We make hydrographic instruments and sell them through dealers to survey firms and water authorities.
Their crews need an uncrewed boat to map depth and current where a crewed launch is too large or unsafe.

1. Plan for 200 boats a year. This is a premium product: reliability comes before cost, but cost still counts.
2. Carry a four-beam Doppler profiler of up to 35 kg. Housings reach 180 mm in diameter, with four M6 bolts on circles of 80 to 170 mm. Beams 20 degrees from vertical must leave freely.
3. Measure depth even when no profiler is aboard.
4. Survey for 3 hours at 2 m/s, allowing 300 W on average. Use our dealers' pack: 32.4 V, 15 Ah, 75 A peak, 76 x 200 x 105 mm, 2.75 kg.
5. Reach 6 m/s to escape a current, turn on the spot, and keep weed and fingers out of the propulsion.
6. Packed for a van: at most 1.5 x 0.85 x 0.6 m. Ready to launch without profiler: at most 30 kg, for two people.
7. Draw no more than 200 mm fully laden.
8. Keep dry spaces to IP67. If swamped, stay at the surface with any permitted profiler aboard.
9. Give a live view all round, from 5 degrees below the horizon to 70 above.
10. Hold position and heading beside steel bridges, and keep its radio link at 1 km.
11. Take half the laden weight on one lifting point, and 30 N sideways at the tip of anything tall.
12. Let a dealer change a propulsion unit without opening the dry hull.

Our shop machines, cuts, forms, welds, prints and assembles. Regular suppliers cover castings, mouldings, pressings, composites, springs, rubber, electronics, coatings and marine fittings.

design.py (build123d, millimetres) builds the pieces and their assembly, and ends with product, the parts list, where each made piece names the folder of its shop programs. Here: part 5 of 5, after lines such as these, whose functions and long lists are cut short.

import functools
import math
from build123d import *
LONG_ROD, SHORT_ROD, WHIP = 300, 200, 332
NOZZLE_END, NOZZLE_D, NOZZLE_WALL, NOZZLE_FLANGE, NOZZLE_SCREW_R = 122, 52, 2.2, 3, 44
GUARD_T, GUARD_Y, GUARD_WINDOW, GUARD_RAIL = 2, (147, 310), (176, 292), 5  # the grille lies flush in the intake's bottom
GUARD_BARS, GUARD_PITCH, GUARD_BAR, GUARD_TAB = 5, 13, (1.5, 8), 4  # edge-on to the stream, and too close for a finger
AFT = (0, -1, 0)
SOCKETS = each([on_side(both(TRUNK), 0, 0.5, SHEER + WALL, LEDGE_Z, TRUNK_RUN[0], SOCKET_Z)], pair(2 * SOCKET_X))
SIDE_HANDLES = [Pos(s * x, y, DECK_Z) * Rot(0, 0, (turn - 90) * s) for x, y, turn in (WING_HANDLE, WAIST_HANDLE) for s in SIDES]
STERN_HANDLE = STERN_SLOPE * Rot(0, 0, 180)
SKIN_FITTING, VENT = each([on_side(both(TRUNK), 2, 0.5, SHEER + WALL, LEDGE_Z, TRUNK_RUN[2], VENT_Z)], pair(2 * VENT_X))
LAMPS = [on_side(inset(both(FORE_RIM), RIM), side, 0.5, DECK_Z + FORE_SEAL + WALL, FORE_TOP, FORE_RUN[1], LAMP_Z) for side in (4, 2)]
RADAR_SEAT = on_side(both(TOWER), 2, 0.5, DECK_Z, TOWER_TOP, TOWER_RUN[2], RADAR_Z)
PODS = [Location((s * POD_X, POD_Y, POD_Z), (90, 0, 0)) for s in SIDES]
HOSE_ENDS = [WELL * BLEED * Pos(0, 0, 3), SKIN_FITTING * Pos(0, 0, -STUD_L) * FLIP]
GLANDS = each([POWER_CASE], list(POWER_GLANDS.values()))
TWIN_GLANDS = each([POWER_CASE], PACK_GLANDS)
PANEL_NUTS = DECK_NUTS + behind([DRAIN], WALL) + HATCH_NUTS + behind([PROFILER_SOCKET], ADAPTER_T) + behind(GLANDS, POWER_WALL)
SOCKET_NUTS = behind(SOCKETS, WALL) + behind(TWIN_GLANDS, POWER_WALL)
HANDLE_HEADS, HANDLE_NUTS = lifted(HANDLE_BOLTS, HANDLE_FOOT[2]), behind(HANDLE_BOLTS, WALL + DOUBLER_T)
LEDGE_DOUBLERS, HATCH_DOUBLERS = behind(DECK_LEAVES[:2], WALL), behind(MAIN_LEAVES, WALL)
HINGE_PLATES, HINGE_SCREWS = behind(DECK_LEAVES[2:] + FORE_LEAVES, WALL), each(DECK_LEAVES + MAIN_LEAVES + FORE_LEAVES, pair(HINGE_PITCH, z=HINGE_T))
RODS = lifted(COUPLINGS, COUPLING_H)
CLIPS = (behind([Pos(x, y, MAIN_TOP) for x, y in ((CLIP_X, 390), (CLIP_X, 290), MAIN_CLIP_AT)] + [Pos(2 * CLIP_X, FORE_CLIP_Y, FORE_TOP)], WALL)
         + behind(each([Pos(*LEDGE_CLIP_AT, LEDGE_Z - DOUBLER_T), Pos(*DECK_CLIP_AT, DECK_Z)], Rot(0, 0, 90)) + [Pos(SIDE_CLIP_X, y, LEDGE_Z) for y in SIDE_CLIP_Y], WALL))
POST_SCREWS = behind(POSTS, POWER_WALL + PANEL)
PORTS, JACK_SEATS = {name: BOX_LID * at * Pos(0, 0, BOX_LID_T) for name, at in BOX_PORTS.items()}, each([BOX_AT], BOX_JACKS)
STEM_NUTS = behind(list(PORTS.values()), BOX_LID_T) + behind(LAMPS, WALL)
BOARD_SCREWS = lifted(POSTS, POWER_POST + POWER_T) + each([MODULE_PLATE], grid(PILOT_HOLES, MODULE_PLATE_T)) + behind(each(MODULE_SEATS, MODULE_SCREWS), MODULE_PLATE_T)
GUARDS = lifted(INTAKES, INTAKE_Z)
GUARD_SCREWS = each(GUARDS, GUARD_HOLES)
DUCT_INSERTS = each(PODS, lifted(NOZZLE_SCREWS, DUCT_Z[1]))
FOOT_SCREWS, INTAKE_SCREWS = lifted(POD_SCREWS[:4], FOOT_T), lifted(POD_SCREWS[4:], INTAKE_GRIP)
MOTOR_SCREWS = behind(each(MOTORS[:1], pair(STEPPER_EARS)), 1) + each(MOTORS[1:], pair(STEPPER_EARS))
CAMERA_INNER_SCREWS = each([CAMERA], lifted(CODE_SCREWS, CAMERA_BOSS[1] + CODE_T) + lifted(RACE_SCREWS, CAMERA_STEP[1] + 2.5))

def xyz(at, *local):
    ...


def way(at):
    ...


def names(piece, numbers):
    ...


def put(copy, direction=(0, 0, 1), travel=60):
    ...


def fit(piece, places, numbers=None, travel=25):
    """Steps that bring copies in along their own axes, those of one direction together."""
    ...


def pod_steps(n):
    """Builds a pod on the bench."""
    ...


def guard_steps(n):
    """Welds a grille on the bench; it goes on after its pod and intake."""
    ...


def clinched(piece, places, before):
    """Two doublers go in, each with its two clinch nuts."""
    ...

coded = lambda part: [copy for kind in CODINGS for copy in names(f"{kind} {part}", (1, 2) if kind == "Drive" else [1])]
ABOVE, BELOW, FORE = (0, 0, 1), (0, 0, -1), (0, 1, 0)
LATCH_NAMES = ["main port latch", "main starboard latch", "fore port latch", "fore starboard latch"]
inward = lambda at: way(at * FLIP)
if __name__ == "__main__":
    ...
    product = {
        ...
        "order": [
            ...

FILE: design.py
            put("@pack rack", travel=200), put("Aft keelson-1", travel=200),
            {"group": "power", "steps": [
                put("Aft bulkhead-1"), put("Power box-1", AFT), put([*names("Board post", range(1, 5)), "Contactor-1"], AFT), *fit("Post screw", POST_SCREWS), put("Power board-1", AFT),
                *fit("Board screw", BOARD_SCREWS, range(1, 5)), put(names("Contactor bolt", (1, 2)), AFT), put(names("Contactor nut", (1, 2)), FORE),
                put([*names("Panel nut", range(18, 23)), *names("Socket nut", (3, 4))], AFT), *fit("Power gland", GLANDS), *fit("Pack gland", TWIN_GLANDS),
                put("Power box seal-1", AFT), put("Power box lid-1", AFT), put(names("Power lid screw", range(1, 5)), AFT)]},
            put("@power", travel=210), put("Fore bulkhead-1", travel=210),
            put("Sounder-1", BELOW), put("Sounder nut-1"), put(names("Fore keelson", (1, 2)), travel=200), put(names("Bilge float", (1, 2)), travel=200),
            {"group": "control rack", "steps": [put("Control tray-1"), put([*names("Clinch nut", range(9, 13)), *names("Bearer", (3, 4))], BELOW), put(names("Tray screw", range(1, 5)))]}, put("@control rack", travel=110),

            {"group": "control", "steps": [
                put("Control box-1"), put(names("Clinch standoff", range(1, 5)), BELOW), *fit("Antenna jack", JACK_SEATS), put("Autopilot board-1"), put(names("Module post", range(1, 5))),
                {"group": "modules", "steps": [put("Module plate-1"), put(["Radio module-1", "Sounder module-1", "Satellite receiver-1"]), *fit("Board screw", BOARD_SCREWS, range(9, 15))]}, put("@modules"),
                *fit("Board screw", BOARD_SCREWS, range(5, 9)), put("Box gasket-1"),
                {"group": "box lid", "steps": [put("Box lid-1"), put(["Box socket-1", *coded("socket")]), *fit("Stem nut", STEM_NUTS, range(1, 9))]}, put("@box lid"), put(names("Box screw", range(1, 5)))]},
            put("@control", travel=110), put(names("Tray screw", range(5, 9))), put(["Angled plug-1", *coded("plug")]),
            put(names("Speed controller", (1, 2)), travel=110), put(names("Thumb screw", range(9, 13))),
            put(names("Battery", (1, 2)), travel=200), {"put": names("Battery strap", (1, 2)), "in_place": "tied"},
            put("Well gasket-1"),
            {"group": "profiler mount", "steps": [
                put("Profiler adapter-1"), put(["Profiler socket-1", "Adapter grip-1"]), *fit("Panel nut", PANEL_NUTS, [17]), put(names("Adapter screw", (5, 6)), BELOW),
                put(names("Carrier rod", range(1, 5)), BELOW), put(names("Adapter screw", range(1, 5))), put("Profiler carrier-1", BELOW), put(names("Carrier screw", range(1, 5)), BELOW)]},
            put("@profiler mount", travel=130), put([*names("Thumb screw", range(1, 9)), "Angled plug-2"]),
            {"group": "deck", "steps": [
                put("Deck-1"), put("Radar-1", way(RADAR_SEAT), 30), put(["Vent-1", "Skin fitting-1"], way(VENT), 40), put([*names("Wing doubler", (1, 2)), *names("Waist doubler", (1, 2)), "Bow doubler-1"], BELOW),
                put("Stern doubler-1", inward(STERN_HANDLE)), *fit("Side handle", SIDE_HANDLES), put("Stern handle-1", way(STERN_HANDLE)), put("Bow handle-1"), *fit("Handle bolt", HANDLE_HEADS),
                *fit("Handle nut", HANDLE_NUTS), put([*names("Antenna foot", (1, 2, 3)), "Whip antenna-1", "Power switch-1", "Motor switch-1"]), put(names("Antenna coupling", (1, 2, 3))),
                *fit("Panel nut", PANEL_NUTS, [5, 6], 30), *fit("Panel nut", PANEL_NUTS, (1, 2, 3, 4, 7, 8, 9), 12), *fit("Motor socket", SOCKETS), *fit("Socket nut", SOCKET_NUTS, (1, 2)),
                *clinched("Ledge doubler", LEDGE_DOUBLERS, 0), *fit("Hinge plate", HINGE_PLATES, (1, 2)), *fit("Cable clip", CLIPS, range(5, 9)), put(names("Latch strike", range(1, 5)), BELOW), put(names("Latch knee", (1, 2)), BELOW, 90),
                put(["Main gasket-1", "Fore gasket-1"]),
                {"group": "main hatch", "steps": [
                    put("Main hatch-1"), *clinched("Hatch doubler", HATCH_DOUBLERS, 4), *fit("Cable clip", CLIPS, (1, 2, 3)), put(["Camera connector-1", "Hatch beam-1"], BELOW), put(names("Hatch rib", (1, 2)), BELOW, 90),
                    put("Satellite antenna-1"),
                    *[put([f"Latch body-{n}", f"Latch knob-{n}"]) for n in (1, 2)], *fit("Panel nut", PANEL_NUTS, (11, 12, 13), 45), put("Camera gasket-1"),
                    {"group": "camera", "steps": [
                        put("Camera base-1"), put("Camera grommet-1", BELOW),
                        {"group": "spindle", "steps": [put("Pan spindle-1"), put("Code ring-1", BELOW), put(["Pan bearing outer ring-1", "Pan bearing inner ring-1"], BELOW), put("Circlip-1", BELOW),
                                                       put(["Slip ring case-1", "Slip ring stub-1"])]},
                        put("@spindle"), *fit("Race screw", CAMERA_INNER_SCREWS, range(1, 4)), put("Camera board-1"), put("Pan yoke-1"), put(names("Yoke screw", (1, 2, 3))),
                        put("Pan spring-1"), put("Pan rocker-1"), put("Rocker pin-1", AFT, 30),
                        put("Pan race-1", travel=80), *fit("Race screw", CAMERA_INNER_SCREWS, range(4, 7)), put("Desiccant-1"),
                        put(["Pan motor-1", "Pan motor shaft-1"], (-1, 0, 0)), *fit("Motor screw", MOTOR_SCREWS, (3, 4)),
                        {"group": "eye", "steps": [put("Tilt cradle-1"), put("Camera module-1", FORE), put(names("Camera module screw", (1, 2)), AFT)]}, put("@eye"),
                        put(["Tilt motor-1", "Tilt motor shaft-1"], (1, 0, 0)), *fit("Motor screw", MOTOR_SCREWS, (1, 2)),
                        {"group": "wheel", "steps": [put("Pan wheel-1"), put("Pan tyre-1", (-1, 0, 0))]}, put("@wheel", (-1, 0, 0)), put("Camera seal-1"),
                        {"group": "dome", "steps": [put("Camera shroud-1"), put("Camera dome-1", BELOW, 110)]}, put("@dome", travel=100), put("Camera ring-1", travel=100), put(names("Ring screw", range(1, 7)))]},
                    put("@camera"), put(names("Camera screw", range(1, 5)), BELOW)]}, put("@main hatch"),
                {"group": "fore hatch", "steps": [
                    put("Fore hatch-1"), *fit("Hinge plate", HINGE_PLATES, (3, 4), 12), put(["Cable clip-4", "Branch connector-1"], BELOW), put("Satellite antenna-2"),
                    put("Port lamp-1", way(LAMPS[0]), 20), put("Starboard lamp-1", way(LAMPS[1]), 20), *fit("Stem nut", STEM_NUTS, (9, 10), 12),
                    *[put([f"Latch body-{n}", f"Latch knob-{n}"]) for n in (3, 4)], *fit("Panel nut", PANEL_NUTS, (14, 15, 16), 45)]}, put("@fore hatch"),
                *[put([f"{lid} hinge base-{n}", f"{lid} hinge leaf-{n}"], travel=90) for lid in ("Main", "Fore") for n in (1, 2)], *fit("Hinge screw", HINGE_SCREWS),
                put(names("Latch cam", range(1, 5)), BELOW)]}, put("@deck", travel=180),
            {"group": "bleed", "steps": [put("Bleed hose-1"), *[put(f"Hose clip-{n}", inward(at), 15) for n, at in enumerate(HOSE_ENDS, 1)]]}, {"put": ["@bleed"], "in_place": "threaded"},  # through the main hatchway
            {"put": ["Fender-1"], "in_place": "wound"},  # pushed on along the flange, and spliced at the stern
            *pod_steps(1), *pod_steps(2), *fit("Pod screw", FOOT_SCREWS, travel=110), *fit("Intake screw", INTAKE_SCREWS, travel=110),
            *guard_steps(1), *guard_steps(2), *fit("Guard screw", GUARD_SCREWS), put(names("Nozzle", (1, 2)), AFT), *fit("Nozzle screw", DUCT_INSERTS),
            *[put([f"Motor plug ring-{n}", f"Motor plug-{n}"], way(SOCKETS[0])) for n in (1, 2)],
            put(["Short antenna-1", *names("Long antenna", (1, 2))]),
        ],
        "show": [
            {"move": {"port impeller": 1080, "starboard impeller": 1080, "pan wheel": 430}, "seconds": 1.6},
            {"move": {"port impeller": 1800, "starboard impeller": 360, "pan wheel": -340, "camera tilt": 60}, "seconds": 1.4},
            {"move": {"port impeller": 2520, "starboard impeller": 1080, "pan wheel": 0, "camera tilt": 0}, "seconds": 1},
            {"move": {latch: 90 for latch in LATCH_NAMES}, "seconds": 0.5},
            {"move": {"main hatch": 85, "fore hatch": 85}, "seconds": 1.5},
        ],
        "spec": {
            "size": [750, None, None],
            "grams": 19500,
            "volts": 32.4, "watts": 300, "ip": 67, "run_hours": 3,
            "loads": [{"on": "Bow handle-1", "newtons": 280, "way": list(ABOVE)},  # half of the boat with its rated payload
                      {"on": "Long antenna-2", "newtons": 30, "way": [1, 0, 0], "at": xyz(RODS[2], 0, 0, LONG_ROD)}],  # a branch or a line catches its tip
            "flows": [{"of": "water", "bar": 0.5, "in": xyz(guard, GUARD_PITCH / 2, sum(GUARD_WINDOW) / 2, GUARD_BAR[1]), "out": xyz(pod, 14.5, 14.5, NOZZLE_END - 3), "bore": 6} for guard, pod in zip(GUARDS, PODS)],
        },
    }
